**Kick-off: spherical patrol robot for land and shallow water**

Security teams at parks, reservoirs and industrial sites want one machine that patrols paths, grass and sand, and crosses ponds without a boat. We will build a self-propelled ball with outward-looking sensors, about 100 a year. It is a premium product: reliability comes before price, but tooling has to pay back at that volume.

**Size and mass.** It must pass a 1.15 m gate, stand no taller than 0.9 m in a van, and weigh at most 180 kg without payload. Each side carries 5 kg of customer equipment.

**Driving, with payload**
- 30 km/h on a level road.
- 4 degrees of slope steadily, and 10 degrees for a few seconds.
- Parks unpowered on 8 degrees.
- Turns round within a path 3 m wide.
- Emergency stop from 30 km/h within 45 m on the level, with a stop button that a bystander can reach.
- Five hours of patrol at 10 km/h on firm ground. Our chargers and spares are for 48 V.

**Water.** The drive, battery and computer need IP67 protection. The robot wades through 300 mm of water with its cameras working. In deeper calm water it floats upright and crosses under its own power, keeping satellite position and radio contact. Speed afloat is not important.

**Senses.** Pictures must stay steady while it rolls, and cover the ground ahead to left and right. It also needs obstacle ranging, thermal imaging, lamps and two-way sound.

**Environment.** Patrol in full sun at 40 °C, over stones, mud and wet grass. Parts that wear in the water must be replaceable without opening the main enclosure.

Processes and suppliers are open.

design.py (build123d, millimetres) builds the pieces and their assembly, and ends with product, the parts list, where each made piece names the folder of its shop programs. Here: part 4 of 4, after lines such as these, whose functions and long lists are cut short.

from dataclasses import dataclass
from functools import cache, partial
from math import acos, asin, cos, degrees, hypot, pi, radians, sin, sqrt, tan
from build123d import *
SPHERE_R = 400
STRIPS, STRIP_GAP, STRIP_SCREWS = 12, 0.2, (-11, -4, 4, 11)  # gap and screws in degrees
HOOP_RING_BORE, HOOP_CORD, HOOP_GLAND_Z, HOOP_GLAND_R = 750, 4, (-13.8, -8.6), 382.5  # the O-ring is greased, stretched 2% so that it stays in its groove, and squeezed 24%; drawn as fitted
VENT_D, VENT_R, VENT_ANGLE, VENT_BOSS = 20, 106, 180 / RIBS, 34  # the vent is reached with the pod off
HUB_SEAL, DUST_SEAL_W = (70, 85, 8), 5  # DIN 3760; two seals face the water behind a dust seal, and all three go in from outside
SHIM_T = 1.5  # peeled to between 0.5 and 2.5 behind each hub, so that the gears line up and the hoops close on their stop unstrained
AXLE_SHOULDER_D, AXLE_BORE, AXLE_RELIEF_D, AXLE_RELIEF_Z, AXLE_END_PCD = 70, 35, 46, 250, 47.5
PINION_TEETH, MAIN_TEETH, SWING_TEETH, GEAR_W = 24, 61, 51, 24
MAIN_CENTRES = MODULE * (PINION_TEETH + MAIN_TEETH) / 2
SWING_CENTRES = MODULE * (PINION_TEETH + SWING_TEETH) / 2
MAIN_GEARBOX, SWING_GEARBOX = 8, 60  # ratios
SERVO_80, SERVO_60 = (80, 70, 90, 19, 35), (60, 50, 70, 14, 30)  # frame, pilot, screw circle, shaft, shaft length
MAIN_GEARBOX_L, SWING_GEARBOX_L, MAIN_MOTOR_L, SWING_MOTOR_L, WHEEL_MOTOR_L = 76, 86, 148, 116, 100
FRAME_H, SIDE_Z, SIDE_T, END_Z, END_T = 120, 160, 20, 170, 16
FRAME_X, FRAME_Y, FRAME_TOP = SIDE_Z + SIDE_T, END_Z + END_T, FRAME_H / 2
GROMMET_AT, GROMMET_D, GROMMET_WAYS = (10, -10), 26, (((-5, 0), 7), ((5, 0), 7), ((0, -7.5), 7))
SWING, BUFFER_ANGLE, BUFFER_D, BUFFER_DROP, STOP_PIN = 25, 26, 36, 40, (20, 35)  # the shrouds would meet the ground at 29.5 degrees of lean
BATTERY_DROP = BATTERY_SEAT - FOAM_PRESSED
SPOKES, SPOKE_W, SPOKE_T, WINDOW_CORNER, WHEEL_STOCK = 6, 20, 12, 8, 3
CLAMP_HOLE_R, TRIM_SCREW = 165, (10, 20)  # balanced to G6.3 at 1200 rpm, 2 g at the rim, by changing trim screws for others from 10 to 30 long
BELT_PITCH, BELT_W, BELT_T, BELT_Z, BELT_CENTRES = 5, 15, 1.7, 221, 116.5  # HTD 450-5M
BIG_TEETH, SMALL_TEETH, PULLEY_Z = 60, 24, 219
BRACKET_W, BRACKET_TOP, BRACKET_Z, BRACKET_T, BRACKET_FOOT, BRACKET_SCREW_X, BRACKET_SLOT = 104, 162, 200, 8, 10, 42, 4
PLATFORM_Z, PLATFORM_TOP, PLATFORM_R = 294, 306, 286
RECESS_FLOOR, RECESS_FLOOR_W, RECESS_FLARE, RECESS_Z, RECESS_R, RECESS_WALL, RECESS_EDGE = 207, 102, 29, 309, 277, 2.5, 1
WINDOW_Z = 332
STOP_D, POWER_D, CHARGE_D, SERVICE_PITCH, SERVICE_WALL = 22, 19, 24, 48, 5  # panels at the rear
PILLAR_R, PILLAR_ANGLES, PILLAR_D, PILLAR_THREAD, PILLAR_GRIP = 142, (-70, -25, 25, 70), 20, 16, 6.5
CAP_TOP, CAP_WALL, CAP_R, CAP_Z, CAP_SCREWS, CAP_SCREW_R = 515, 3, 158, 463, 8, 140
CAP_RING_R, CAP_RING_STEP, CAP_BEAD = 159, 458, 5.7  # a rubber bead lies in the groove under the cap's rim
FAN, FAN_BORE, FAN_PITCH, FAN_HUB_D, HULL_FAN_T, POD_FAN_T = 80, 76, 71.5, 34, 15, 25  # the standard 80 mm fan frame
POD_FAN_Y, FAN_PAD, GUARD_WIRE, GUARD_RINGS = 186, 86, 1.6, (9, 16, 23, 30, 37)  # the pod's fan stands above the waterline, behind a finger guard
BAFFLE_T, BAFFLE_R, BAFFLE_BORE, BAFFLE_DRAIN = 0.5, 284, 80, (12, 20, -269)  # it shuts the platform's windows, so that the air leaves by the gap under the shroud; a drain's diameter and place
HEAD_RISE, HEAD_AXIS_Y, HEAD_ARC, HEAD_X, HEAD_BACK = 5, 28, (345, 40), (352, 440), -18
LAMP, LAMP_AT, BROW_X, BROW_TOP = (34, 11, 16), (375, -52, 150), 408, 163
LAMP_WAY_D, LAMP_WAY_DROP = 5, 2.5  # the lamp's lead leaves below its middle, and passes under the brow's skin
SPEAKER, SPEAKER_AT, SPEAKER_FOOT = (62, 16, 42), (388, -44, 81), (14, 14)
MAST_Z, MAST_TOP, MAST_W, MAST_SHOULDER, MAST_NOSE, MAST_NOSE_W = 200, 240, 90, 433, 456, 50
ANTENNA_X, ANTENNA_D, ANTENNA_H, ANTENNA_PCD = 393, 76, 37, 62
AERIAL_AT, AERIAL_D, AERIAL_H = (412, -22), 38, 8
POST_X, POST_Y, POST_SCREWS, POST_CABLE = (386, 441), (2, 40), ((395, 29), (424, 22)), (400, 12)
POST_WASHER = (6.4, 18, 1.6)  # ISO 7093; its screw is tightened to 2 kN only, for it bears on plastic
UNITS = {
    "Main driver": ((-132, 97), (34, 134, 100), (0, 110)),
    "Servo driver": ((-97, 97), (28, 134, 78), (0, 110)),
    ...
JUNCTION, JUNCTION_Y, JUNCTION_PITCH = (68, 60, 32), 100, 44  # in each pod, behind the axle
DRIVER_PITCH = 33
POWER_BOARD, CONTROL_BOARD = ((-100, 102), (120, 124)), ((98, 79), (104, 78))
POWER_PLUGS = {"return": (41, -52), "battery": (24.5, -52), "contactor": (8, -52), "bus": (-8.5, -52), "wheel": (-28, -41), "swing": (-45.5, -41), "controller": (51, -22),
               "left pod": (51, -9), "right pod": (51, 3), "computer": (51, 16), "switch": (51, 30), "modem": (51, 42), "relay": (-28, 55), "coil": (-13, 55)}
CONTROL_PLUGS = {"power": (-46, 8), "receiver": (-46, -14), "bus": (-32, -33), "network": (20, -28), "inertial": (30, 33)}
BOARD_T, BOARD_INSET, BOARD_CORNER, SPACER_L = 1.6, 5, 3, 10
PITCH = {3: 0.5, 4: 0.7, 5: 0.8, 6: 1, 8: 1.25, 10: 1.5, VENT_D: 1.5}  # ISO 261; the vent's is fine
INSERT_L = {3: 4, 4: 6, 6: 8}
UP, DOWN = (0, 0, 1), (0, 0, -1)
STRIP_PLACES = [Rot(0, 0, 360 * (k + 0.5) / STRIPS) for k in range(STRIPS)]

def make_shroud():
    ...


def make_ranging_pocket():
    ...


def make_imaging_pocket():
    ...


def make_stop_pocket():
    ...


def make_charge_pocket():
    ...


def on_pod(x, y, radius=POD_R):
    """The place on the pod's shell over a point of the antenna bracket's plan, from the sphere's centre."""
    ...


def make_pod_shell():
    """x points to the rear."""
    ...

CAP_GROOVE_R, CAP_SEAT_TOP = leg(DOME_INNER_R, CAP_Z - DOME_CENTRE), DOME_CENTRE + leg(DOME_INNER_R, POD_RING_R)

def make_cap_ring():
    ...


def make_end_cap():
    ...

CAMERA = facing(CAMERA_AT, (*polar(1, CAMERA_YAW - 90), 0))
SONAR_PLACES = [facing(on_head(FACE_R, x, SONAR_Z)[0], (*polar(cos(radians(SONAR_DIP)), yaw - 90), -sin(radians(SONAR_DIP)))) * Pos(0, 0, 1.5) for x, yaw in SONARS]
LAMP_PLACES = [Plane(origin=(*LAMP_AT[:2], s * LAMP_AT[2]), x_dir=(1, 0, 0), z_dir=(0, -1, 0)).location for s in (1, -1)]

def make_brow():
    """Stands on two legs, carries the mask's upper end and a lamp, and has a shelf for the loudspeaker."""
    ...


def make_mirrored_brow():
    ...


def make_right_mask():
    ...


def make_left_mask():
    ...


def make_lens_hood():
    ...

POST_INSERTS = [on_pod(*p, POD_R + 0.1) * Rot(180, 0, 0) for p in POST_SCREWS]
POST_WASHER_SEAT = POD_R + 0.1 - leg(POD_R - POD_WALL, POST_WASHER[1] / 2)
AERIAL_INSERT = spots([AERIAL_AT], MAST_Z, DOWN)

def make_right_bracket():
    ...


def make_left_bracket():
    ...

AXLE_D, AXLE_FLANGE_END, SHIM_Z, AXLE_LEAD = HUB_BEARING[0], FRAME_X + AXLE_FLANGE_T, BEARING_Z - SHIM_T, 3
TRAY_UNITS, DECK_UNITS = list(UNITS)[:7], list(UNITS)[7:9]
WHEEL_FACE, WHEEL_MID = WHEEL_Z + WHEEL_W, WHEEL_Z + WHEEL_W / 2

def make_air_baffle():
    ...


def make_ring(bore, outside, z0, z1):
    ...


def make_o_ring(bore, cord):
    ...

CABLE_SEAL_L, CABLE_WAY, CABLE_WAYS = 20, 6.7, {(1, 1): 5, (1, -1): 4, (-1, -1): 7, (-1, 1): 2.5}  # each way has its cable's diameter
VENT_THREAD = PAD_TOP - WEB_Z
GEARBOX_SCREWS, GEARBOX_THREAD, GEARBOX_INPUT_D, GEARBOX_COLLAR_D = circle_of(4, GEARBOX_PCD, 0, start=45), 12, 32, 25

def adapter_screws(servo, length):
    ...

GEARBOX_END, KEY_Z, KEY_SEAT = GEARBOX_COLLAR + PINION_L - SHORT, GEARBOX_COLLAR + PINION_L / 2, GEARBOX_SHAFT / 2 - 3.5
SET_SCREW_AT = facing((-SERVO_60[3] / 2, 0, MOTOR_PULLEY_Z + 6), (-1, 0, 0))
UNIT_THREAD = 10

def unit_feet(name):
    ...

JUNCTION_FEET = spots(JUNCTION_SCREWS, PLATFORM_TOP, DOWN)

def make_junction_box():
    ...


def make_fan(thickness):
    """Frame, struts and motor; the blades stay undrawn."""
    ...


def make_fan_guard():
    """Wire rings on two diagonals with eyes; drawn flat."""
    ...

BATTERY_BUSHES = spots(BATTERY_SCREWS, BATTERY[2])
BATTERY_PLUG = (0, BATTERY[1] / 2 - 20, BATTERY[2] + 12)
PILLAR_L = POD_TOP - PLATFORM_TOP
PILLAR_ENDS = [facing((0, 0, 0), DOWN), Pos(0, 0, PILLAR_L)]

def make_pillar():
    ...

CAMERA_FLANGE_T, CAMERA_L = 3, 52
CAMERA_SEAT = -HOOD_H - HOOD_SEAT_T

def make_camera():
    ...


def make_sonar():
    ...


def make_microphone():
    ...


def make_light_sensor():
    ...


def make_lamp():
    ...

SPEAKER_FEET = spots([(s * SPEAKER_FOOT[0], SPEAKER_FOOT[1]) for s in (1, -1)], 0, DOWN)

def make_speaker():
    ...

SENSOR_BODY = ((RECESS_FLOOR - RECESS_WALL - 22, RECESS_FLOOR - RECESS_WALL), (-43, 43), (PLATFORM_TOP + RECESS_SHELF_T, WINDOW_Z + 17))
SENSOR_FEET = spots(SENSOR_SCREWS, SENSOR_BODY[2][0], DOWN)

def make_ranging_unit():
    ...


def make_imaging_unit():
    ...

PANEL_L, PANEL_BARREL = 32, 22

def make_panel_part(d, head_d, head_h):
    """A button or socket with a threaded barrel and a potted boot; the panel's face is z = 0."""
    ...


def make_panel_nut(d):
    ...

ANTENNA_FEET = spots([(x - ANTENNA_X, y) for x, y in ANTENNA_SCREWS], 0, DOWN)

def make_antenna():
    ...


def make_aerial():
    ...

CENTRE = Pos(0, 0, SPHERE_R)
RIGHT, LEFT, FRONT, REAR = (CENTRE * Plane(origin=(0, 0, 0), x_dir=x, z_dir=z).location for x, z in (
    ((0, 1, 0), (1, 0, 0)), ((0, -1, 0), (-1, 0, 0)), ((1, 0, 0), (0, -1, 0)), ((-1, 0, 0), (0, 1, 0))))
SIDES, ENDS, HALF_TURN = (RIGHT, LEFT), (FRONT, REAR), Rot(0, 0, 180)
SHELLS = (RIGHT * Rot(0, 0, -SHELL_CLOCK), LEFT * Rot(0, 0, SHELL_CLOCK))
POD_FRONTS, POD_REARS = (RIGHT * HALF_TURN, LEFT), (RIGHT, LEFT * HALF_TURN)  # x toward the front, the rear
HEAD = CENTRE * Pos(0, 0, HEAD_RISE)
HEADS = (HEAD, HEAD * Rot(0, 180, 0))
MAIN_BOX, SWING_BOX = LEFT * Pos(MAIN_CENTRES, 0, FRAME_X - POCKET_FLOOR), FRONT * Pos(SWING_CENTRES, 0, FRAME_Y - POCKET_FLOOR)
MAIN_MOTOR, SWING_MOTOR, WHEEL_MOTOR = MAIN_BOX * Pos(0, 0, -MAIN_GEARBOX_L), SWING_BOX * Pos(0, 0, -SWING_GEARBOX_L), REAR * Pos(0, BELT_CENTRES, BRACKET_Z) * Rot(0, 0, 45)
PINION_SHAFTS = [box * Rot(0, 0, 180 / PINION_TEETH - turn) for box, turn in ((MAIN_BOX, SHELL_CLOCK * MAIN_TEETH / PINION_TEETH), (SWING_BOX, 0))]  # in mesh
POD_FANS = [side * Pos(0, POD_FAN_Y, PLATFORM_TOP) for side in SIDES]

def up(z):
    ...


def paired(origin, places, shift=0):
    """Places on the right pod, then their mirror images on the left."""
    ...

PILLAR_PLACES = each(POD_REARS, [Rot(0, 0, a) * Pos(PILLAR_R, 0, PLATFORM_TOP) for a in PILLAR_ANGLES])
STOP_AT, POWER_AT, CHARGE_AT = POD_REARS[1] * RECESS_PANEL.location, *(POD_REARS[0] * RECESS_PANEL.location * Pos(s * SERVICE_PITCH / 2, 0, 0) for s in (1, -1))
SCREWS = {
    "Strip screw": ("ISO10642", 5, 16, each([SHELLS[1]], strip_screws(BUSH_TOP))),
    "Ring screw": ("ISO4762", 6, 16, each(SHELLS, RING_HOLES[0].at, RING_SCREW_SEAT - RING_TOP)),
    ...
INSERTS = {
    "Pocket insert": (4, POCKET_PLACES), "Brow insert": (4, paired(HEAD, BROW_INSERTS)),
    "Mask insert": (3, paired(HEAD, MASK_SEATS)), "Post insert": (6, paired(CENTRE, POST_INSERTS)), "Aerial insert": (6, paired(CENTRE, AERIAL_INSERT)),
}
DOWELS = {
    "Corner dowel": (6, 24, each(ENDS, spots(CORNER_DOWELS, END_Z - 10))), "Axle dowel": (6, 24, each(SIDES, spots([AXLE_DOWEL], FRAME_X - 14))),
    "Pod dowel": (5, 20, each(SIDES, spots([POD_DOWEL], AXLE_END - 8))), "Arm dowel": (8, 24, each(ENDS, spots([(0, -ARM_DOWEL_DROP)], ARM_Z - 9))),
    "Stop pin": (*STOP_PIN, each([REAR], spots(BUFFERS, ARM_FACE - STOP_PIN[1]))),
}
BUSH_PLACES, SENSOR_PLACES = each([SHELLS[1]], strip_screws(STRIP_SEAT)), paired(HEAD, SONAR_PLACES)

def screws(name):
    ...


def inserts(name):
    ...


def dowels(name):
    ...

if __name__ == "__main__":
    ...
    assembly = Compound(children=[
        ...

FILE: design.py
        *[at * up(PLATFORM_Z - BAFFLE_T) * make_air_baffle() for at in SIDES],  # Air baffle
        *[at * make_fan(POD_FAN_T) for at in POD_FANS],  # Pod fan
        *[at * up(POD_FAN_T) * make_fan_guard() for at in POD_FANS],  # Finger guard
        *[at * make_shroud() for at in SIDES],  # Shroud
        *[at * make_junction_box() for at in POD_REARS],  # Junction box
        POD_FRONTS[0] * make_imaging_pocket(),  # Imaging pocket-1
        POD_FRONTS[0] * make_imaging_unit(),  # Imaging unit-1
        POD_FRONTS[1] * make_ranging_pocket(),  # Ranging pocket-1
        POD_FRONTS[1] * make_ranging_unit(),  # Ranging unit-1
        POD_REARS[0] * make_charge_pocket(),  # Charge pocket-1
        POD_REARS[1] * make_stop_pocket(),  # Stop pocket-1
        STOP_AT * make_panel_part(STOP_D, 34, 22),  # Stop button-1
        STOP_AT * up(-SERVICE_WALL - 4) * make_panel_nut(STOP_D),  # Stop button nut-1
        POWER_AT * make_panel_part(POWER_D, 16, 5),  # Power switch-1
        POWER_AT * up(-SERVICE_WALL - 4) * make_panel_nut(POWER_D),  # Power switch nut-1
        CHARGE_AT * make_panel_part(CHARGE_D, 26, 16),  # Charge socket-1
        CHARGE_AT * up(-SERVICE_WALL - 4) * make_panel_nut(CHARGE_D),  # Charge socket nut-1
        *[at * make_pod_shell() for at in POD_REARS],  # Pod shell
        *[at * make_pillar() for at in PILLAR_PLACES],  # Pillar
        *[at * make_cap_ring() for at in POD_REARS],  # Cap ring
        *[at * up((CAP_RING_STEP + CAP_Z) / 2) * make_o_ring(2 * CAP_GROOVE_R, CAP_BEAD) for at in SIDES],  # Cap bead
        *[at * make_end_cap() for at in SIDES],  # End cap
        *[at * make_brow() for at in HEADS],  # Brow
        *[at * make_mirrored_brow() for at in HEADS],  # Mirrored brow
        HEAD * make_right_mask(),  # Right mask-1
        HEAD * make_left_mask(),  # Left mask-1
        *[at * make_lens_hood() for at in paired(HEAD, [CAMERA])],  # Lens hood
        *[at * make_camera() for at in paired(HEAD, [CAMERA])],  # Camera
        *[at * make_sonar() for at in SENSOR_PLACES[::2]],  # Ultrasonic sensor
        SENSOR_PLACES[1] * make_light_sensor(),  # Light sensor-1
        SENSOR_PLACES[3] * make_microphone(),  # Microphone-1
        *[at * make_lamp() for at in paired(HEAD, LAMP_PLACES)],  # Lamp
        *[at * make_speaker() for at in [HEAD * Pos(s * SPEAKER_AT[0], *SPEAKER_AT[1:]) * Rot(90, 0, 0) for s in (1, -1)]],  # Loudspeaker
        CENTRE * make_right_bracket(),  # Right bracket-1
        CENTRE * make_left_bracket(),  # Left bracket-1
        *[at * make_ring(*POST_WASHER[:2], 0, POST_WASHER[2]) for at in paired(CENTRE, POST_INSERTS, POST_WASHER_SEAT)],  # Post washer
        *[at * make_antenna() for at in paired(CENTRE, [Pos(ANTENNA_X, 0, MAST_TOP)])],  # Satellite antenna
        *[at * make_aerial() for at in paired(CENTRE, AERIAL_INSERT)],  # Radio aerial
        *dowels("Corner dowel"),  # Corner dowel
        *dowels("Axle dowel"),  # Axle dowel
        *dowels("Pod dowel"),  # Pod dowel
        *dowels("Arm dowel"),  # Arm dowel
        *dowels("Stop pin"),  # Stop pin
        *inserts("Pocket insert"),  # Pocket insert
        *inserts("Brow insert"),  # Brow insert
        *inserts("Mask insert"),  # Mask insert
        *inserts("Post insert"),  # Post insert
        *inserts("Aerial insert"),  # Aerial insert
        *screws("Strip screw"),  # Strip screw
        *screws("Ring screw"),  # Ring screw
        *screws("Flange screw"),  # Flange screw
        *screws("Hub cap screw"),  # Hub cap screw
        *screws("Main gear screw"),  # Main gear screw
        *screws("Axle screw"),  # Axle screw
        *screws("Corner screw"),  # Corner screw
        *screws("Trunnion screw"),  # Trunnion screw
        *screws("Gearbox screw"),  # Gearbox screw
        *screws("Motor screw"),  # Motor screw
        *screws("Pinion screw"),  # Pinion screw
        *screws("Hull fan screw"),  # Hull fan screw
        *screws("Tray screw"),  # Tray screw
        *screws("Deck screw"),  # Deck screw
        *screws("Tray unit screw"),  # Tray unit screw
        *screws("Deck unit screw"),  # Deck unit screw
        *screws("Modem screw"),  # Modem screw
        *screws("Board screw"),  # Board screw
        *screws("Arm screw"),  # Arm screw
        *screws("Swing gear screw"),  # Swing gear screw
        *screws("Arm cap screw"),  # Arm cap screw
        *screws("End screw"),  # End screw
        *screws("Ballast screw"),  # Ballast screw
        *screws("Lid screw"),  # Lid screw
        *screws("Battery screw"),  # Battery screw
        *screws("Pulley screw"),  # Pulley screw
        *screws("Bracket screw"),  # Bracket screw
        *screws("Wheel motor screw"),  # Wheel motor screw
        *screws("Sleeve screw"),  # Sleeve screw
        *screws("Platform screw"),  # Platform screw
        *screws("Shroud screw"),  # Shroud screw
        *screws("Pillar screw"),  # Pillar screw
        *screws("Cap ring screw"),  # Cap ring screw
        *screws("Pocket screw"),  # Pocket screw
        *screws("Junction screw"),  # Junction screw
        *screws("Pod fan screw"),  # Pod fan screw
        *screws("Brow screw"),  # Brow screw
        *screws("Sensor screw"),  # Sensor screw
        *screws("Pod shell screw"),  # Pod shell screw
        *screws("Cap screw"),  # Cap screw
        *screws("Mask screw"),  # Mask screw
        *screws("Camera screw"),  # Camera screw
        *screws("Speaker screw"),  # Speaker screw
        *screws("Post screw"),  # Post screw
        *screws("Antenna screw"),  # Antenna screw
    ])

    def made(material, finish, *names, **more):
        return {name: {"folder": name.lower().replace(" ", "_"), "material": material, "finish": finish, **more} for name in names}

    def bought(what, finish, grams, material, threads=None):
        return {"bought": what, "finish": finish, "grams": grams, "material": material, **({"threads": threads} if threads else {})}

    def threads(places, d, depth, male=False, pitch=None):
        return [{"male": male, "d": d, "pitch": pitch or PITCH[d], "from": list(at.position), "to": list((at * up(-depth)).position)} for at in places]

    def gearbox(name, ratio, servo, length, grams):
        what = f"planetary gearbox 80 mm {ratio}:1, with output bearings for 5 kN"
        return {f"{name} gearbox case": bought(what, "aluminium", grams, "steel", threads(GEARBOX_SCREWS, 6, GEARBOX_THREAD) + threads(adapter_screws(servo, length), 5, GEARBOX_THREAD)),
                f"{name} gearbox input": bought(what, "steel", 150, "steel"),
                f"{name} gearbox output": bought(what, "steel", 350, "steel", threads([up(GEARBOX_END)], 6, 16))}

    def servo(name, what, case, rotor):
        return {f"{name} stator": bought(what, "black paint", case, "aluminium"), f"{name} rotor": bought(what, "steel", rotor, "steel")}

    def unit(name, what, finish, grams):
        return {name: bought(what, finish, grams, "aluminium", threads(unit_feet(name), 4, UNIT_THREAD))}

    def panel_part(name, what, finish, d, grams):
        return {name: bought(what, finish, grams, "stainless steel", threads([Pos()], d, 14, True, 1)),
                f"{name} nut": bought(f"panel nut M{d}x1", "stainless steel", 8, "stainless steel", threads([up(4)], d, 4, False, 1))}

    ALUMINIUM, GREY, SILVER, DARK = "aluminium 6061-T6", "#8e8e90 paint", "#c6c6c8 paint", "#303032 paint"
    PIECES = {
        **made("rubber NR", "#2a2a2a rubber", "Shell half"),
        **made("foam", "black foam", "Cushion"),  # closed-cell microcellular polyurethane, 0.3 g/cm3, as in springs and flat-free tyres
        **made(ALUMINIUM, "aluminium", "Right liner", "Left liner", folder="liner"),
        **made(ALUMINIUM, "aluminium", "Equator hoop", "Socket hoop"),  # hoops and clamp rings are butt-welded before they are aged; drawn without their seams
        **made("TPU", "#2a2a2a plastic", "Strip segment"),  # 65 Shore A
        **made(ALUMINIUM, "#2c2c2e anodised aluminium", "Strip bush"),
        **made("aluminium 6063-T6", "#4a4a4d paint", "Clamp ring"),
        **made("aluminium A356", "grey paint", "Side flange"),
        **made(ALUMINIUM, "aluminium", "Hub", "Hub cap", "Right plate", "Left plate", "Front plate", "Rear plate", "Motor bracket", "Pendulum arm", "Arm cap", "Wheel pulley", "Pod platform"),
        **made(ALUMINIUM, "#2c2c2e anodised aluminium", "Lens hood"),
        **made("case-hardening steel 16MnCr5", "blackened steel", "Main gear", "Swing gear", "Pinion"),
        **made(ALUMINIUM, "aluminium", "Axle"),  # it leads the frame's heat to the pod's platform
        **made("stainless steel 316", "chrome", "Seal sleeve"),
        **made("alloy steel 42CrMo4", "blackened steel", "Front trunnion", "Rear trunnion"),
        **made("steel C45", "blackened steel", "Trunnion washer", "Wheel washer", "Pinion washer", "Wheel spacer"),
        **made("aluminium 5052-H32", "aluminium", "Tray", "Deck", "Battery lid", "Air baffle"),
        **made("foam", "black foam", "Battery pad"),
        **made("FR4", "green plastic", "Power board", "Controller board"),
        **made("cast steel", "dark grey paint", "Weight body"),
        **made("cast steel", "grey paint", "Momentum wheel"),
        **made("ASA", GREY, "Shroud", "End cap"),
        **made("PA12", DARK, "Ranging pocket", "Imaging pocket", "Stop pocket", "Charge pocket"),
        **made("ASA", GREY, "Pod shell", inside="black paint"),
        **made(ALUMINIUM, "#6c6c6f paint", "Cap ring"),
        **made("PA12", GREY, "Right bracket", "Left bracket"),
        **made("PA12", SILVER, "Brow", "Mirrored brow", "Right mask", "Left mask"),
        **servo("Main", "servo motor SMC80S-0100, 48 V 1 kW 3.18 N m 3000 rpm, 5000 rpm at most, with encoder and 5 N m spring brake for stops of 10 kJ", 3100, 900),
        **servo("Swing", "servo motor SMC60S-0040, 48 V 400 W 1.27 N m 3000 rpm, with absolute encoder and brake", 1400, 400),
        **servo("Wheel", "servo motor SMC60S-0040, 48 V 400 W 1.27 N m 3000 rpm, with encoder", 1050, 350),
        "Wheel motor nut": {"bought": "ISO7040 M5", "material": "stainless steel"},
        **gearbox("Main", MAIN_GEARBOX, SERVO_80, MAIN_GEARBOX_L, 1600),
        **gearbox("Swing", SWING_GEARBOX, SERVO_60, SWING_GEARBOX_L, 2000),
        "Key": bought("parallel key DIN 6885 A 6x6x32", "steel", 9, "steel"),
        "Motor pulley": bought("timing pulley HTD 24-5M-15, bore 14 with keyway", "aluminium", 60, "aluminium", threads([SET_SCREW_AT * up(7)], 4, 7)),
        "Set screw": {"bought": "ISO4026 M4x6"},
        "Trim screw": {"bought": "ISO4026 M{}x{}".format(*TRIM_SCREW)},
        "Belt": bought("timing belt HTD 450-5M-15", "black rubber", 28, "rubber"),
        "Hub bearing inner": bought("ball bearing 6012-2RS C4, 60 x 95 x 18", "steel", 150, "steel"),
        "Hub bearing outer": bought("ball bearing 6012-2RS C4, 60 x 95 x 18", "steel", 270, "steel"),
        "Arm bearing inner": bought("ball bearing 6206-2RS, 30 x 62 x 16", "steel", 65, "steel"),
        "Arm bearing outer": bought("ball bearing 6206-2RS, 30 x 62 x 16", "steel", 135, "steel"),
        "Wheel bearing inner": bought("ball bearing 6205-2RS C3, 25 x 52 x 15", "steel", 43, "steel"),
        "Wheel bearing outer": bought("ball bearing 6205-2RS C3, 25 x 52 x 15", "steel", 87, "steel"),
        "Hub shim": bought(f"laminated peel shim {AXLE_D} x {AXLE_SHOULDER_D} x {SHIM_T}", "stainless steel", 12, "stainless steel"),
        "Lip seal": bought("shaft seal DIN 3760 70 x 85 x 8, with stainless spring", "black rubber", 25, "rubber NBR"),
        "Dust seal": bought(f"springless dust seal 70 x 85 x {DUST_SEAL_W}", "black rubber", 15, "rubber NBR"),
        "Hub O-ring": {"bought": "ORING 130x3", "material": "rubber NBR"},
        "Sleeve O-ring": {"bought": "ORING 59.4x3", "material": "rubber NBR"},
        "Cap bead": {"bought": f"ORING 305.8x{CAP_BEAD}", "material": "rubber EPDM"},
        "Post washer": bought("large washer ISO 7093 M6, 6.4 x 18 x 1.6", "stainless steel", 2.8, "stainless steel"),
        "Hoop O-ring": {"bought": f"ORING {HOOP_RING_BORE}x{HOOP_CORD}", "material": "rubber EPDM"},
        "Rim sealant": bought("polyurethane marine sealant, a bead", "black rubber", 33, "rubber PU"),
        "Cable seal": bought("slit sealing insert for a 35 mm bore, cables 7, 5, 4 and 2.5", "black rubber", 20, "rubber EPDM"),
        "Vent": bought("watertight membrane vent M20x1.5 with sealing washer, bursts open at 0.2 bar", "stainless steel", 14, "stainless steel", threads([Pos()], VENT_D, VENT_THREAD, True)),
        "Grommet": bought("slit strain-relief grommet 26 mm, three 7 mm cables", "black rubber", 5, "rubber EPDM"),
        "Buffer": bought(f"polyurethane bush {BUFFER_D} x 20, 95 Shore A, for a {STOP_PIN[0]} mm pin", "#c8a032 rubber", 17, "rubber"),
        "Board spacer": {"bought": f"STANDOFF M3x{SPACER_L}"},
        **unit("Main driver", "servo driver 48 V 27 A, 80 A peak, CAN, with torque-limited quick stop, brake output and chopper, its logic fed from the bus", "white paint", 750),
        **unit("Servo driver", "servo driver 48 V 12 A, 36 A peak, CAN, with quick-stop input and brake output", "white paint", 400),
        **unit("Computer", "fanless computer 20 V 28 W", "dark grey paint", 750),
        **unit("Network switch", "5-port Ethernet switch 24 V 3 W", "dark grey paint", 250),
        **unit("Contactor", "DC contactor 100 A, coil 48 V 2 W, with precharge", "black plastic", 200),
        **unit("Safety relay", "two-channel safety relay 24 V 2.5 W, with instant and delayed contacts", "yellow plastic", 120),
        **unit("Brake resistor", "flat braking resistor 1 ohm 300 W with thermal switch", "#c8a032 anodised aluminium", 700),
        **unit("Inertial unit", "inertial measuring unit 5 V 0.5 W, serial", "orange paint", 55),
        **unit("Radio receiver", "2.4 GHz radio receiver 5 V 0.3 W, serial", "black plastic", 15),
        **unit("Mobile modem", "4G modem and router 24 V 7 W, Ethernet", "dark grey paint", 130),
        "Hull fan": bought(f"axial fan {FAN} x {FAN} x {HULL_FAN_T}, 24 V 2 W, 17 L/s, with aluminium frame", "black paint", 90, "aluminium"),
        "Pod fan": bought(f"potted axial fan {FAN} x {FAN} x {POD_FAN_T}, IP68, 12 V 3 W, 25 L/s, 65 Pa, with aluminium frame", "black paint", 150, "aluminium"),
        "Finger guard": bought(f"wire finger guard {FAN} x {FAN}", "stainless steel", 15, "stainless steel"),
        "Battery": bought("lithium battery 13S 48 V 50 Ah with protection board, thermistor, 100 A fuse, charge inlet with diode and 15 A fuse, keyed 120 A plug and M5 bushes in its case", "#23272e plastic", 12800, "ABS", threads(BATTERY_BUSHES, 5, 10)),
        "Ballast block": bought("hard-lead ballast block 34 x 166 x 58 with cast-in steel bushes for its screws", "#b59a4a paint", 3560, "lead"),
        "Pillar": bought(f"round spacer post {PILLAR_D} x {PILLAR_L}, M8 at both ends", "#202022 anodised aluminium", 118, "aluminium", threads(PILLAR_ENDS, 8, PILLAR_THREAD)),
        "Junction box": bought("sealed sensor hub 12 V 1.5 W, 9 ports, with Ethernet switch, serial gateway, and lamp and fan outputs", "black plastic", 140, "PA6", threads(JUNCTION_FEET, 4, UNIT_THREAD)),
        "Camera": bought("sealed network camera 12 V 4 W", "#161618 plastic", 320, "aluminium"),
        "Ultrasonic sensor": bought("sealed ultrasonic ranging sensor 12 V 0.2 W", "#6c6c6f paint", 25, "aluminium"),
        "Light sensor": bought("sealed daylight sensor 12 V 0.2 W", "#6c6c6f paint", 25, "aluminium"),
        "Microphone": bought("sealed microphone 12 V 0.2 W", "#6c6c6f paint", 25, "aluminium"),
        "Lamp": bought("sealed oval LED lamp 12 V 1 W", "#141416 plastic", 8, "PC"),
        "Loudspeaker": bought("sealed active loudspeaker 12 V 5 W", "#101010 plastic", 90, "ABS", threads(SPEAKER_FEET, 3, UNIT_THREAD)),
        "Ranging unit": bought("sealed laser ranging unit 12 V 2 W", "#0c0c0e plastic", 130, "aluminium", threads(SENSOR_FEET, 3, UNIT_THREAD)),
        "Imaging unit": bought("sealed thermal imaging unit 12 V 2 W", "#0c0c0e plastic", 130, "aluminium", threads(SENSOR_FEET, 3, UNIT_THREAD)),
        "Satellite antenna": bought("satellite positioning antenna with receiver 12 V 1 W", SILVER, 190, "ASA", threads(ANTENNA_FEET, 4, 10)),
        "Radio aerial": bought("1.7 to 2.7 GHz puck aerial with M6 stud", SILVER, 18, "ASA", threads([Pos()], 6, INSERT_L[6], True)),
        **panel_part("Stop button", "emergency stop button 22 mm, two contacts 24 V 2 A, IP68 on both sides with potted lead", "red plastic", STOP_D, 45),
        **panel_part("Power switch", "power switch 19 mm, 60 V 2 A, IP68 on both sides with potted lead", "stainless steel", POWER_D, 25),
        **panel_part("Charge socket", "charge socket 24 mm with cap, 60 V 10 A, IP68 on both sides with potted lead", "black plastic", CHARGE_D, 40),
        **{name: {"bought": f"ISO2338 {d}x{length}"} for name, (d, length, at) in DOWELS.items()},
        **{name: {"bought": f"INSERT M{d}x{INSERT_L[d]}"} for name, (d, at) in INSERTS.items()},
        **{name: {"bought": f"{standard} M{d}x{length}", "material": "stainless steel", "finish": "blackened steel"} for name, (standard, d, length, at) in SCREWS.items()},
    }

    # ---- Order of assembly
    PLACES = {name: kind[-1] for table in (SCREWS, INSERTS, DOWELS) for name, kind in table.items()}
    BROWS = ["Brow-1", "Mirrored brow-1", "Mirrored brow-2", "Brow-2"]  # above and below on the right, then on the left
    LINERS, HOOPS = ["Right liner-1", "Left liner-1"], ["Socket hoop-1", "Equator hoop-1"]
    SENSORS = ["Ultrasonic sensor-1", "Light sensor-1", "Ultrasonic sensor-2", "Microphone-1"]
    X, Y, Z = Vector(1, 0, 0), Vector(0, 1, 0), Vector(UP)

    def copies(name, count=None):
        return [f"{name}-{k + 1}" for k in range(count or len(PLACES[name]))]

    def half(name, n):
        """The copies of the first or second of a pair."""
        every = copies(name)
        return every[(n - 1) * len(every) // 2 : n * len(every) // 2]

    def way_of(place):
        return Plane(place).z_dir

    def put(names, way=None, travel=60):
        names = [names] if isinstance(names, str) else list(names)
        return [{"put": names, **({"from": [round(v, 5) for v in way], "travel": travel} if way else {})}]

    def drive(name, n=None, only=slice(None), travel=None):
        """Screws, inserts or dowels go in along their own axes; those that are parallel share a step."""
        ways = {}
        for copy in (half(name, n) if n else copies(name))[only]:
            way = way_of(PLACES[name][int(copy.rpartition("-")[2]) - 1])
            ways.setdefault(tuple(round(v, 5) + 0.0 for v in way), []).append(copy)
        return [step for way, names in ways.items() for step in put(names, way, travel or (SCREWS[name][2] + 12 if name in SCREWS else 30))]

    def group(name, steps, way, travel):
        return [{"group": name, "steps": steps}] + put(f"@{name}", way, travel)

    def bearing(name, k):
        return [f"{name} bearing inner-{k}", f"{name} bearing outer-{k}"]

    def gear_motor(name, n, out):
        """Gearbox and servo go on their plate from inside, the pinion from outside."""
        unit = put(f"{name} gearbox {part}-1" for part in ("case", "input", "output")) + put([f"{name} stator-1", f"{name} rotor-1"], -out) + drive("Motor screw", n, travel=150)
        return (group(f"{name.lower()} gear motor", unit, -out, 90) + drive("Gearbox screw", n) + put(f"Key-{n}", Plane(PINION_SHAFTS[n - 1]).x_dir, 12)
                + put(f"Pinion-{n}", out) + put(f"Pinion washer-{n}", out, 20) + drive("Pinion screw", n))

    def side_plate(name, n, out):
        return put(f"{name} plate-1") + drive("Axle dowel", n) + put(f"Axle-{n}", out, 30) + drive("Axle screw", n) + put(f"Hull fan-{n}", out, 20) + drive("Hull fan screw", n)

    def end_plate(name, n, out):
        return put(f"{name} plate-1") + put(f"{name} trunnion-1", -out, 120) + drive("Trunnion screw", n)

    def arm(n, out, ring, ring_screw):
        return group(f"arm {n}", put(f"Pendulum arm-{n}") + put(bearing("Arm", n), out, 30) + put(ring, out, 20) + drive(ring_screw) + drive("Arm dowel", n), out, 100)

    def shell(n, hand, out, retainer, retainer_screw):
        """Its hoop is bonded in a fixture that centres it on the hub. It slides on its axle by hand; the left one is turned a little until its gear drops into mesh."""
        seals = [step for name in (f"Lip seal-{2 * n - 1}", f"Lip seal-{2 * n}", f"Dust seal-{n}") for step in put(name, out, 30)]
        hub = put(f"Hub-{n}") + put(bearing("Hub", 2 * n), -out) + put(bearing("Hub", 2 * n - 1), -out) + put(retainer, -out, 20) + drive(retainer_screw) + seals + put(f"Hub O-ring-{n}", out, 20)
        flange = put(f"Side flange-{n}") + group(f"hub {n}", hub, -out, 70) + drive("Flange screw", n) + put(f"Vent-{n}", out, 20)
        bowl = put(f"{hand} liner-1") + put(f"Cushion-{n}", out, 260) + put(f"Shell half-{n}", out, 260)
        sealant = [{"put": [f"Rim sealant-{n}"], "in_place": "poured"}]
        return flange + sealant + group(f"bowl {n}", bowl, out, 320) + put(f"Clamp ring-{n}", out, 50) + drive("Ring screw", n, travel=45) + put(HOOPS[n - 1], -out, 50)

    def strip(k):
        own = range(k * len(STRIP_SCREWS), (k + 1) * len(STRIP_SCREWS))
        bushes = [step for i in own for step in put(f"Strip bush-{i + 1}", way_of(BUSH_PLACES[i]), 15)]
        return group(f"strip {k + 1}", put(f"Strip segment-{k + 1}") + bushes, Plane(SHELLS[1] * STRIP_PLACES[k]).x_dir, 30)

    def pod(n, hand, out, pocket, sensor, service, panel):
        camera = way_of(paired(HEAD, [CAMERA])[n - 1])
        mask = put(f"{hand} mask-1") + put(f"Lens hood-{n}", camera, 40) + put(f"Camera-{n}", -camera, 70) + drive("Camera screw", n)
        for k in (2 * n - 1, 2 * n):
            mask += put(SENSORS[k - 1], way_of(SENSOR_PLACES[k - 1]), 30)
        for k, name in enumerate(BROWS[2 * n - 2 : 2 * n]):
            own = slice(2 * k, 2 * k + 2)
            brow = put(name) + drive("Brow insert", n, own) + drive("Mask insert", n, own) + put(f"Lamp-{2 * n - 1 + k}", -Y, 30)
            mask += group(f"brow {2 * n - 1 + k}", brow + (put(f"Loudspeaker-{n}", -Z, 60) + drive("Speaker screw", n)) * (k == 0), Y, 100)
        front = put(pocket) + drive("Pocket insert", n, slice(2))
        rear = put(service) + drive("Pocket insert", n, slice(2, 4))
        for name in panel:
            rear += put(f"{name}-1", Y, 50) + put(f"{name} nut-1", -Y, 40)
        mast = (put(f"{hand} bracket-1") + drive("Post insert", n) + drive("Aerial insert", n) + put(f"Radio aerial-{n}", -Z, 20) + put(f"Satellite antenna-{n}", Z, 20)
                + drive("Antenna screw", n, travel=80))
        washers = [step for k in (2 * n - 1, 2 * n) for step in put(f"Post washer-{k}", way_of(PLACES["Post screw"][k - 1]), 20)]
        cover = put(f"Pod shell-{n}") + group(f"mast {n}", mast, Z, 50) + washers + drive("Post screw", n) + put(f"Cap ring-{n}", out, 30) + drive("Pod shell screw", n)
        steps = (put(f"Pod platform-{n}") + put(f"Air baffle-{n}", -out, 20) + put(f"Pod fan-{n}", out, 30) + put(f"Finger guard-{n}", out, 20) + drive("Pod fan screw", n)
                 + put(copies("Pillar", 8)[4 * n - 4 : 4 * n], out, 30) + drive("Pillar screw", n)
                 + group(f"front pocket {n}", front, out, 30) + put(sensor, Y, 40) + group(f"rear pocket {n}", rear, out, 30) + drive("Pocket screw", n)
                 + drive("Sensor screw", n) + put(f"Junction box-{n}", out, 30) + drive("Junction screw", n) + group(f"head {n}", mask + drive("Mask screw", n), out, 70) + drive("Brow screw", n)
                 + put(f"Shroud-{n}", out, 170) + drive("Shroud screw", n) + group(f"cover {n}", cover, out, 160) + drive("Cap ring screw", n))
        sleeve = put(f"Seal sleeve-{n}") + put(f"Sleeve O-ring-{n}", -out, 20)
        return (put(f"Cable seal-{n}", out, 40) + drive("Pod dowel", n) + group(f"sleeve {n}", sleeve, out, 45) + drive("Sleeve screw", n)
                + group(f"pod {n}", steps, out, 40) + drive("Platform screw", n, travel=180) + put(f"Cap bead-{n}", out, 30) + put(f"End cap-{n}", out, 30) + drive("Cap screw", n, travel=35))

    tray = put("Tray-1") + put("Grommet-1", Z, 15) + put([f"{name}-1" for name in TRAY_UNITS] + ["Servo driver-2"], Z, 30) + drive("Tray unit screw")
    deck = (put("Deck-1") + put(copies("Board spacer", 8), -Z, 20) + put([f"{name}-1" for name in DECK_UNITS], Z, 20) + drive("Deck unit screw")
            + put("Mobile modem-1", -Z, 20) + drive("Modem screw") + put(["Power board-1", "Controller board-1"], Z, 30) + drive("Board screw"))
    weight = (put("Weight body-1") + put("Ballast block-1", Z, 80) + drive("Ballast screw", 1) + put(copies("Battery pad", 2), Z, 100)
              + group("battery", put("Battery-1") + put("Battery lid-1", Z, 80) + drive("Battery screw"), Z, 100) + drive("Lid screw"))
    wheel = put("Momentum wheel-1") + put(bearing("Wheel", 2), -Y, 50) + put(bearing("Wheel", 1), -Y, 40) + put("Wheel pulley-1", -Y, 20) + drive("Pulley screw")
    wheel += put(copies("Trim screw", SPOKES), Y, 30)  # on the balancing machine

    ORDER = (
        end_plate("Rear", 2, Y) + drive("Stop pin") + put(copies("Buffer", 2), Y, 30) + drive("Corner dowel", 2)
        + group("right side", side_plate("Right", 1, X), -Y, 30) + group("left side", side_plate("Left", 2, -X) + gear_motor("Main", 1, -X), -Y, 30) + drive("Corner screw", 2)
        + group("front", end_plate("Front", 1, -Y) + gear_motor("Swing", 2, -Y), -Y, 230) + drive("Corner screw", 1) + drive("Corner dowel", 1)
        + group("tray", tray, -Z, 130) + drive("Tray screw") + group("deck", deck, Z, 45) + drive("Deck screw")
        + arm(1, -Y, "Swing gear-1", "Swing gear screw") + put("Trunnion washer-1", -Y, 40) + drive("End screw", 1, travel=50)
        + group("weight", weight, Y, 40) + drive("Arm screw", 1) + put("Ballast block-2", -Y, 20) + drive("Ballast screw", 2)
        + arm(2, Y, "Arm cap-1", "Arm cap screw") + drive("Arm screw", 2) + put("Wheel spacer-1", Y, 80)
        + put("Motor bracket-1", Z, 20) + drive("Bracket screw") + put(["Wheel stator-1", "Wheel rotor-1"], -Y, 50) + drive("Wheel motor screw", travel=110) + put(copies("Wheel motor nut", 4), Y, 20)
        + group("belt", put("Belt-1") + [{"put": ["Motor pulley-1"], "path": [[0, 0, -70], [0, -40, 0]]}], Y, 70) + put("Set screw-1", way_of(WHEEL_MOTOR * SET_SCREW_AT), 20)
        + group("wheel", wheel, Y, 70) + put("Wheel washer-1", Y, 20) + drive("End screw", 2)
        + put("Hub shim-2", -X, 80) + group("left shell", shell(2, "Left", -X, "Main gear-1", "Main gear screw") + put("Hoop O-ring-1", X, 20), -X, 350)
        + put("Hub shim-1", X, 80) + group("right shell", shell(1, "Right", X, "Hub cap-1", "Hub cap screw"), X, 350)
        + [step for k in range(STRIPS) for step in strip(k)] + drive("Strip screw")
        + pod(1, "Right", X, "Imaging pocket-1", "Imaging unit-1", "Charge pocket-1", ("Power switch", "Charge socket"))
        + pod(2, "Left", -X, "Ranging pocket-1", "Ranging unit-1", "Stop pocket-1", ("Stop button",))
    )

    def pairs(first, second, how):
        return [[a, b, how] for a, b in zip(first, second)]

    def twice(name, times=2):
        return [f"{name}-{n}" for n in (1, 2) for _ in range(times)]

    # The journals of the arms' bearings are k6, and dowels and pins m6 in reamed holes with retaining compound; these are drawn at their nominal sizes
    # The hubs' bearings go into the warmed hubs with retaining compound
    # Cushion and tread are bonded with rubber cement, the anodised hoops with gap-filling epoxy; each liner's lip is bedded on its flange in polyurethane sealant, and screwed
    # The baffles are bonded with epoxy. Heat paste lies under the tray's units, between tray, gearbox, axles and plates, and in the seal sleeves
    # The teeth of both spur stages are coated with tacky open-gear grease before the shell is closed, and again whenever it is opened
    # Every screw in metal takes medium thread locker, but for the wheel motor's, which have lock nuts
    JOINS = (
        pairs(copies("Hub bearing outer", 4), twice("Hub"), "press") + pairs(copies("Lip seal", 4), twice("Hub"), "press") + pairs(copies("Dust seal", 2), copies("Hub", 2), "press")
        + pairs(copies("Strip bush", len(BUSH_PLACES)), [segment for segment in copies("Strip segment", STRIPS) for _ in STRIP_SCREWS], "press")
        + pairs(copies("Arm bearing inner", 2), ["Front trunnion-1", "Rear trunnion-1"], "press") + pairs(copies("Arm bearing outer", 2), copies("Pendulum arm", 2), "press")
        + pairs(copies("Wheel bearing outer", 2), ["Momentum wheel-1"] * 2, "press")
        + pairs(copies("Corner dowel"), ["Front plate-1"] * 2 + ["Rear plate-1"] * 2, "press") + pairs(copies("Axle dowel"), ["Right plate-1", "Left plate-1"], "press")
        + pairs(copies("Pod dowel"), copies("Axle", 2), "press") + pairs(copies("Arm dowel"), copies("Pendulum arm", 2), "press")
        + pairs(copies("Stop pin"), ["Rear plate-1"] * 2, "press") + pairs(copies("Buffer", 2), copies("Stop pin"), "press")
        + [["Grommet-1", "Tray-1", "press"]] + pairs(copies("Cable seal", 2), copies("Axle", 2), "press") + pairs(copies("Board spacer", 8), ["Deck-1"] * 8, "press")
        + pairs(copies("Pocket insert"), [f"{name} pocket-1" for name in ("Imaging", "Charge", "Ranging", "Stop") for _ in range(2)], "press")
        + [join for name in ("Brow insert", "Mask insert") for join in pairs(copies(name), [brow for brow in BROWS for _ in range(2)], "press")]
        + pairs(copies("Post insert"), ["Right bracket-1"] * 2 + ["Left bracket-1"] * 2, "press") + pairs(copies("Aerial insert"), ["Right bracket-1", "Left bracket-1"], "press")
        + pairs(SENSORS, ["Right mask-1"] * 2 + ["Left mask-1"] * 2, "glue") + pairs(copies("Lamp", 4), BROWS, "glue")
        + pairs(copies("Shell half", 2), LINERS, "glue") + pairs(LINERS, copies("Side flange", 2), "glue") + pairs(HOOPS, LINERS, "glue")
        + pairs(copies("Rim sealant", 2), LINERS, "glue") + pairs(copies("Rim sealant", 2), copies("Side flange", 2), "glue")
        + pairs(copies("Cushion", 2), LINERS, "glue") + pairs(copies("Shell half", 2), copies("Cushion", 2), "glue")
        + pairs(copies("Battery pad", 2), ["Weight body-1"] * 2, "glue") + pairs(copies("Air baffle", 2), copies("Pod platform", 2), "glue")
    )

    def pinion_body(name, n):
        return [f"{name} gearbox output-1", f"Key-{n}", f"Pinion-{n}", f"Pinion washer-{n}", f"Pinion screw-{n}"]

    BODIES = {
        "frame": ["Right plate-1"],
        "shell": [c for name in ("Shell half", "Cushion", "Clamp ring", "Side flange", "Rim sealant", "Vent", "Hub", "Hub O-ring", "Dust seal") for c in copies(name, 2)]
        + [*LINERS, *HOOPS, "Hoop O-ring-1", "Hub cap-1", "Main gear-1"] + copies("Strip segment", STRIPS) + copies("Strip bush", len(BUSH_PLACES)) + copies("Lip seal", 4) + copies("Hub bearing outer", 4)
        + [c for name in ("Strip", "Ring", "Flange", "Hub cap", "Main gear") for c in copies(f"{name} screw")],
        "pendulum": ["Weight body-1", "Swing gear-1", "Arm cap-1", "Battery-1", "Battery lid-1"] + copies("Ballast block", 2) + copies("Arm dowel")
        + [c for name in ("Pendulum arm", "Arm bearing outer", "Battery pad") for c in copies(name, 2)]
        + [c for name in ("Arm", "Swing gear", "Arm cap", "Ballast", "Lid", "Battery") for c in copies(f"{name} screw")],
        "momentum wheel": ["Momentum wheel-1", "Wheel pulley-1"] + copies("Wheel bearing outer", 2) + copies("Pulley screw") + copies("Trim screw", SPOKES),
        "main pinion": pinion_body("Main", 1),
        "main rotor": ["Main rotor-1", "Main gearbox input-1"],
        "swing pinion": pinion_body("Swing", 2),
        "swing rotor": ["Swing rotor-1", "Swing gearbox input-1"],
        "wheel rotor": ["Wheel rotor-1", "Motor pulley-1", "Set screw-1"],
    }

    def hinge(name, moves, place, axis, **more):
        return {"name": name, "type": "hinge", "on": "frame", "moves": moves, "at": list(place.position), "axis": list(axis), **more}

    def servo_drive(joint, name, torque, ratio, efficiency, overload, brake, rpm=3000):
        return {"joint": joint, "by": [f"{name} stator-1", f"{name} rotor-1"], "rated": round(torque * ratio * efficiency, 1),
                "peak": round(overload * torque * ratio * efficiency, 1), "speed": round(rpm * 6 / ratio), "brake": brake}

    # ---- Electrics
    # 48 V, 13S battery, 38 A steady and 100 A peak, on 16 mm2 leads with lugs on the power board's four M5 studs:
    # battery > contactor > main driver (27 A, 80 A peak). Each small driver (12 A, 36 A peak) hangs by 2 x 4 mm2 on an XT60 behind its own 30 A fuse.
    # From the power board, behind a 5 A fuse: 24 V 1 A for network switch, mobile modem, safety relay and, from the terminals of switch and relay, the hull fans; 20 V 1.5 A for the computer.
    # 12 V 2.5 A: both junction boxes, and from each its camera, ultrasonic sensor, light sensor or microphone, lamps, loudspeaker, recess unit, antenna and fan, which rests while the loudspeaker sounds.
    # 5 V 0.5 A: controller board, and from it the inertial unit and the radio receiver. No plug fits a socket of another voltage.
    # Each driver feeds its motor, encoder and brake, if it has one, from the 48 V bus by one hybrid cable, with phases of 6 mm2 (main) or 1.5 mm2; the main driver's chopper feeds the brake resistor.
    # The controller commands the drivers by CAN. The switch joins controller, computer, modem and both junction boxes; each box brings all
    # of its pod's sensors, lamps and sound on to the network. The modem sends pictures and alarms by the left aerial; the receiver has the right one.
    # The stop button opens the safety relay. Its instant contact gives the drivers' quick stop. The main driver limits it by torque, not by time: 80 N m at the shell,
    # raised over 1 s, stops the robot from top speed in 8.5 s with 30 degrees of pitch (50 on a fall of 5 degrees). Each driver lets its brake in at standstill.
    # After 12 s the relay's delayed contact, in series with the controller's switch, drops the contactor. If the bus is lost at speed (battery trip, fuse, controller reset),
    # the main driver lives on its motor's current and makes the same stop into the resistor. If that fails too, the brake's 102 N m pitch the frame by under 90 degrees.
    # The power switch wakes the battery's protection board. One cable leads from it and from the charge socket (2 x 1.5 mm2, dead until a charger is on) to the battery.
    # Cables through the axles are water-blocked, and end in sealed plugs in the pods.
    # Heat: the tray spreads that of drivers, computer and resistor into the frame, and the axles lead it to the hubs and the platforms. The hull fans draw air over the units
    # and blow it at the ribbed flanges; the pod fans draw fresh air in at the pods' windows, and blow it between baffle and flange, and out under the shrouds.
    # The controller reads the drivers' and motors' temperatures, and the air's from the inertial unit: from 55 C in the hull it lowers the speed, and at 60 C it parks the robot.
    def cable(d, finish, *points):
        """Through points from the sphere's centre; one with a body's name before it rides on that body, and a vector after it sets its way."""
        through = []
        spots_ = [Vector(*(v for v in p if isinstance(v, (int, float)))) for p in points]
        for k, (point, at) in enumerate(zip(points, spots_)):
            chords = [(b - a).normalized() for a, b in zip(spots_[max(k - 1, 0) : k + 1], spots_[max(k - 1, 0) + 1 : k + 2])]
            way = point[-1] if isinstance(point[-1], Vector) else sum(chords, Vector()).normalized()
            through.append([point[0] if isinstance(point[0], str) else "frame", [round(v, 1) for v in at + CENTRE.position], [round(v, 3) for v in way]])
        return {"d": d, "finish": finish, "through": through}

    def socket(name, k, count, shift=0):
        """The k-th socket of a unit on the tray."""
        (x, y), (w, l, h), _ = UNITS[name]
        return x + shift, y - l / 2 - 4, h * k / (count + 1) - FRAME_TOP

    def plug(board, plugs, name, dx=0, dy=0):
        """Where a cable ends on a board."""
        return board[0][0] + plugs[name][0] + dx, board[0][1] + plugs[name][1] + dy, FRAME_TOP + SPACER_L + BOARD_T

    def up_post(s, shift):
        """Points of a cable's way through the pod's shell and the bracket's post."""
        hole = on_pod(*POST_CABLE)
        way = Vector(s * way_of(hole).X, way_of(hole).Y, way_of(hole).Z)
        return [(s * p.X, p.Y + shift, p.Z, way) for p in ((hole * up(z)).position for z in (-24, 18))]

    def pod_cables(s):
        """From the junction box, which lies behind the axle, to what the pod carries."""
        out, top = X, PLATFORM_TOP + JUNCTION[2]
        back = lambda place, depth: (*((place * up(-depth)).position + Z * HEAD_RISE), way_of(place))
        runs = [(5, (top, 76, 0, out), (360, 50, 6), (352, 0, 22), (334, -35, 12), back(CAMERA, CAMERA_L - CAMERA_SEAT)),
                (3, (top, 90, -10, out), (372, 50, -25), (372, -45, -42), back(SONAR_PLACES[0], 20)),
                (3, (top, 104, -10, out), (385, 55, -25), (388, -42, -42), back(SONAR_PLACES[1], 20)),
                (3, (top, 90, 10, out), (380, 50, 25), (390, -28, 36), (390, -52, SPEAKER_AT[2] + HEAD_RISE - SPEAKER[2] / 2, Z)),
                (3, (top, 104, 10, out), (368, 44, 70), *up_post(1, 2), (ANTENNA_X + 8, 8, MAST_TOP, Z)),
                (3, (320, JUNCTION_Y - JUNCTION[0] / 2, 24, -Y), (322, 0, 48), (322, -110, 44), (322, -SENSOR_BODY[0][0], 30, -Y)),
                (3, (320, 84, JUNCTION[1] / 2, Z), (320, 86, 110), (320, 72, 160), (320, FAN / 2, POD_FAN_Y - 14, -Y))]
        for k in (1, -1):
            z = k * (LAMP_AT[2] - LAMP_WAY_DROP) + HEAD_RISE
            runs.append((3, (top, 120, 16 * k, out), (366, 72, 72 * k), (372, 16, z - 6 * k), (LAMP_AT[0], HEAD_BACK, z, -Y), (LAMP_AT[0], LAMP_AT[1] + LAMP[2], z, -Y)))
        return [cable(d, BLACK, *[(s * p[0], p[1], p[2], *(Vector(s * v.X, v.Y, v.Z) for v in p[3:])) for p in run]) for d, *run in runs]

    def through_axle(s, i, j):
        """Points of a cable's way through an axle and its seal, from the frame outward."""
        y, z = i * CABLE_WAY, j * CABLE_WAY
        return [(s * (SIDE_Z + 5), y, z, X * s), (s * (PLATFORM_TOP + 1), y, z, X * s)]

    BLACK, ORANGE, RED, BLUE, PURPLE = "black rubber", "#e06a10 rubber", "#b02018 rubber", "#2060b0 rubber", "#7040a0 rubber"
    PLUG_Z, STUD_Z = BATTERY_PLUG[2] - BATTERY_DROP, UNITS["Contactor"][1][2] + 8 - FRAME_TOP
    (GX, GY), (KX, KY) = GROMMET_AT, UNITS["Contactor"][0]
    POWER, CONTROL = partial(plug, POWER_BOARD, POWER_PLUGS), partial(plug, CONTROL_BOARD, CONTROL_PLUGS)
    PANEL_Y, SWITCH = RECESS_FLOOR - PANEL_L, lambda k: socket("Network switch", k, 6)

    def modem(k, shift):
        """The k-th socket of the modem, which hangs under the deck."""
        (x, y), (w, l, h), _ = UNITS["Mobile modem"]
        return x + shift, y - l / 2 - 4, FRAME_TOP - h * k / 3

    def relay(shift):
        """A terminal on top of the safety relay."""
        (x, y), (w, l, h), _ = UNITS["Safety relay"]
        return x + shift, y, h - FRAME_TOP

    def aerial_lead(s, *start):
        return cable(2.5, BLACK, *start, (122 * s, -22, 34), *through_axle(s, -1, 1), (350 * s, 0, 44), *up_post(s, -2), (413 * s, 2, 228), (AERIAL_AT[0] * s, AERIAL_AT[1], MAST_Z + INSERT_L[6], -Z))

    def fan_lead(s, *end):
        """From a hull fan over its plate's upper edge, in front of the deck."""
        x = s * (FRAME_X + HULL_FAN_T / 2)
        return cable(3, RED, (x, MAIN_CENTRES - 24, FAN / 2, Z), (x, 52, 62), (s * FRAME_X, 26, FRAME_TOP + 9), (s * SIDE_Z, 16, FRAME_TOP + 9), *end)

    def from_battery(x):
        """A loop that hangs slack through the whole swing, and rises through the grommet."""
        return [("pendulum", x, BATTERY_PLUG[1], PLUG_Z, Z), ("pendulum", x, 115, -106, -Y), (GX + x, 30, -116, -Y), (GX + x / 2, GY, -72, Z), (GX + x / 2, GY, -50, Z)]

    CABLES = [
        cable(7, RED, *from_battery(-10), (GX - 8, GY + 2, 50), (-42, 18, 118), (*POWER("battery"), -Z)),
        cable(7, BLACK, *from_battery(10), (GX + 4, GY + 6, 56), (-24, 28, 118), (*POWER("return", 3.6), -Z)),
        cable(7, RED, (KX + 11.5, KY, STUD_Z, Z), (-40, -20, 66), (-72, 16, 114), (*POWER("contactor"), -Z)),
        cable(7, RED, (KX - 11.5, KY, STUD_Z, Z), (-60, -20, 66), (-86, 16, 114), (*POWER("bus", 3.6), -Z)),
        cable(7, RED, (*POWER("bus", -3.6), Z), (-124, 20, 106), (-138, -16, 60), (*socket("Main driver", 4, 4, -4), Y)),
        cable(7, BLACK, (*POWER("return", -3.6), Z), (-88, 30, 140), (-122, -16, 76), (*socket("Main driver", 4, 4, 4), Y)),
        cable(8, RED, (*POWER("swing"), Z), (-134, 22, 116), (-122, -28, 74), (-104, -22, 24), (*socket("Servo driver", 4, 4), Y)),
        cable(8, RED, (*POWER("wheel"), Z), (-114, 40, 108), (-84, -4, 94), (-64, -18, 36), (*socket("Servo driver", 4, 4, DRIVER_PITCH), Y)),
        cable(14, ORANGE, (*socket("Main driver", 3, 4), -Y), (-110, -52, 52), (-46, -78, 118), (12, -96, 108), (MAIN_GEARBOX_L + MAIN_MOTOR_L - 186, -MAIN_CENTRES, 52, -Z)),
        cable(10, ORANGE, (*socket("Servo driver", 3, 4), -Y), (-82, -24, 8), (-24, -32, 76), (60, -2, 110), (SWING_CENTRES, SWING_GEARBOX_L + SWING_MOTOR_L - 192, 42, -Z)),
        cable(10, ORANGE, (*socket("Servo driver", 3, 4, DRIVER_PITCH), -Y), (-76, -36, 110), (-26, -8, 182), (50, 72, 202), (30, BRACKET_Z - WHEEL_MOTOR_L + 14, BELT_CENTRES + 30, -(X + Z).normalized())),
        cable(6, RED, (*socket("Main driver", 1, 4), -Y), (-144, -16, -50), (-144, -52, -52), (-134, UNITS["Brake resistor"][0][1] + 40, -52, -Y)),
        cable(3, BLACK, (*relay(-10), Z), (-118, -20, -2), (*socket("Main driver", 2, 4, -4), Y)),
        cable(4, PURPLE, (*CONTROL("bus"), Z), (50, 26, 94), (18, 22, 24), (-30, 6, -24), (*socket("Servo driver", 2, 4, DRIVER_PITCH + 4), Y)),
        cable(3, PURPLE, (*socket("Servo driver", 2, 4, DRIVER_PITCH - 4), -Y), (-80, 10, -29), (*socket("Servo driver", 2, 4, 4), Y)),
        cable(3, PURPLE, (*socket("Servo driver", 2, 4, -4), -Y), (-114, 8, -25), (*socket("Main driver", 2, 4, 4), Y)),  # with the quick stop's pair
        cable(3, RED, (*POWER("controller"), Z), (-25, 76, 104), (25, 80, 104), (*CONTROL("power"), -Z)),
        cable(4, RED, (*POWER("computer"), Z), (-40, 96, 100), (-32, 34, 86), (-12, 14, 10), (*socket("Computer", 2, 2, -22), Y)),
        cable(4, RED, (*POWER("switch"), Z), (-42, 110, 122), (20, 34, 112), (128, 30, 72), (134, 32, 28), (*SWITCH(6), Y)),
        cable(3, RED, (*POWER("modem"), Z), (-44, 120, 112), (-30, 36, 98), (-16, 20, 64), (4, 44, 50), (*modem(1, -12), Y)),
        cable(4, BLUE, (*modem(2, 12), -Y), (58, 42, 34), (100, 31, 2), (*SWITCH(4), Y)),
        cable(3, BLACK, (*POWER("coil"), Z), (-100, 130, 108), (-40, 20, 92), (4, -22, 20), (KX + 23, KY, -24, -X)),
        cable(4, BLUE, (*CONTROL("network", 0, -10)[:2], FRAME_TOP + SPACER_L + 4, -Y), (126, 18, 62), (140, 22, 30), (138, 34, 4), (*SWITCH(5), Y)),
        cable(4, BLUE, (*socket("Computer", 1, 2, 20), -Y), (62, 16, -46), (108, 26, -48), (*SWITCH(1), Y)),
        cable(3, BLACK, (*CONTROL("inertial"), Z), (124, 140, 100, Y), (118, 186, 88, -Z), (118, 167, 74, -Y)),
        cable(3, BLACK, (*CONTROL("receiver"), Z), (36, 46, 96), (6, 28, 80), (0, 45, 69.5, Y)),
        cable(5, BLACK, (*POWER("left pod"), Z), (-54, 70, 140), (-86, -6, 112), (-120, -10, 44), *through_axle(-1, 1, 1), (-328, 30, 8), (-324, JUNCTION_Y - JUNCTION[0] / 2, 8, Y)),
        cable(5, BLACK, (*POWER("right pod"), Z), (-30, 76, 120), (60, 0, 100), (134, 4, 50), *through_axle(1, 1, 1), (328, 30, 8), (324, JUNCTION_Y - JUNCTION[0] / 2, 8, Y)),
        cable(4, BLUE, (*SWITCH(2), -Y), (90, 28, -30), (0, 20, -44), (-110, -6, -14), *through_axle(-1, 1, -1), (-324, 36, -8), (-324, JUNCTION_Y - JUNCTION[0] / 2, -8, Y)),
        cable(4, BLUE, (*SWITCH(3), -Y), (138, 26, -14), *through_axle(1, 1, -1), (324, 36, -8), (324, JUNCTION_Y - JUNCTION[0] / 2, -8, Y)),
        cable(5, BLACK, (*POWER("relay"), Z), (-132, 130, 124), (-146, 0, 124), (-140, -38, 50), (*relay(-28), -Z)),
        cable(7, BLACK, (*relay(20), Z), (-102, -24, 12), (-134, -9, -2), *through_axle(-1, -1, -1), (-348, 14, -34), (-346, 112, -34), (-WINDOW_Z, PANEL_Y, 0, Y)),
        cable(7, RED, *from_battery(0)[:3], (GX, GY - 7.5, -72, Z), (GX, GY - 7.5, -58, Z), (44, -20, -36), (106, -14, -42), (140, -9, -24), *through_axle(1, -1, -1), (348, 14, -34), (346, 112, -36),
              (WINDOW_Z, PANEL_Y, -SERVICE_PITCH / 2, Y)),
        cable(3, BLACK, (WINDOW_Z, PANEL_Y, -SERVICE_PITCH / 2 + 6, -Y), (WINDOW_Z, PANEL_Y - 22, 0, Z), (WINDOW_Z, PANEL_Y, SERVICE_PITCH / 2, Y)),
        fan_lead(1, (146, 20, 48), (136, 36, 14), (*socket("Network switch", 6, 6, 5), Y)),
        fan_lead(-1, (-144, -14, 54), (-126, -42, 18), (*relay(-20), -Z)),
        aerial_lead(1, (4, 45, 69.5, -Y), (30, 10, 72)),
        aerial_lead(-1, (*modem(2, -6), -Y), (10, 26, 40), (-44, -6, 44)),
        *pod_cables(1),
        *pod_cables(-1),
    ]

    product = {
        "name": "Rotunbot RT-G spherical amphibious patrol robot",
        "yearly": 100,
        "pieces": PIECES,
        "bodies": BODIES,
        "joins": JOINS,
        "joints": [
            hinge("main", "shell", CENTRE, X),
            hinge("swing", "pendulum", CENTRE, Y, range=[-SWING, SWING]),
            hinge("momentum", "momentum wheel", REAR * up(WHEEL_MID), Y),
            hinge("main pinion", "main pinion", MAIN_BOX, X),
            hinge("main rotor", "main rotor", MAIN_MOTOR, X),
            hinge("swing pinion", "swing pinion", SWING_BOX, Y),
            hinge("swing rotor", "swing rotor", SWING_MOTOR, Y),
            hinge("wheel rotor", "wheel rotor", WHEEL_MOTOR, Y),
        ],
        "couples": [
            {"follows": "main pinion", "drive": "main", "ratio": -MAIN_TEETH / PINION_TEETH, "between": ["Pinion-1", "Main gear-1"]},
            {"follows": "main rotor", "drive": "main pinion", "ratio": MAIN_GEARBOX, "between": ["Main gearbox input-1", "Main gearbox output-1"], "unit": True},
            {"follows": "swing pinion", "drive": "swing", "ratio": -SWING_TEETH / PINION_TEETH, "between": ["Pinion-2", "Swing gear-1"]},
            {"follows": "swing rotor", "drive": "swing pinion", "ratio": SWING_GEARBOX, "between": ["Swing gearbox input-1", "Swing gearbox output-1"], "unit": True},
            {"follows": "wheel rotor", "drive": "momentum", "between": ["Motor pulley-1", "Wheel pulley-1"], "belt": "Belt-1"},
        ],
        # The main drive gives its torques up to 22 km/h, and 1 kW from there to 35 km/h in field weakening. It climbs 4.5 degrees steadily on a road; sand, mud and slipways
        # take up to 1.6 times its rated torque, for a minute or two, and the driver's thermal model limits it. The pendulum can react 14 degrees; the controller holds the torque under that by the frame's pitch.
        # Its brake gives 102 N m at the shell, under the 118 that would carry the pendulum over the top, and parks the robot on 9 degrees.
        "drives": [
            servo_drive("main", "Main", 3.18, MAIN_GEARBOX * MAIN_TEETH / PINION_TEETH, 0.93, 3, True, 4800),
            servo_drive("swing", "Swing", 1.27, SWING_GEARBOX * SWING_TEETH / PINION_TEETH, 0.88, 2, True),  # the gearbox limits the peak
            servo_drive("momentum", "Wheel", 1.27, BIG_TEETH / SMALL_TEETH, 0.96, 3, False),
        ],
        "rolls": {"along": [0, -1, 0], "wheels": [["main", *copies("Strip segment", STRIPS)]], "driven_by": "main"},
        "balances": True,
        "tools": [{"on": f"Pod platform-{n}", "at": list((at * up(PLATFORM_TOP)).position), "payload_kg": 5} for n, at in enumerate(SIDES, 1)],
        "cables": CABLES,
        "order": ORDER,
        "show": [
            {"move": {"main": 180, "momentum": 360}, "seconds": 1.5},
            {"move": {"main": 360, "swing": SWING, "momentum": -360}, "seconds": 1.5},
            {"move": {"main": 540, "swing": -SWING, "momentum": 720}, "seconds": 2},
            {"move": {"main": 630, "swing": 0, "momentum": 0}, "seconds": 1},
        ],
        "spec": {"grams": 160200, "size": [2 * CAP_TOP, 2 * SPHERE_R, 2 * SPHERE_R], "volts": 48, "ip": 67},
    }
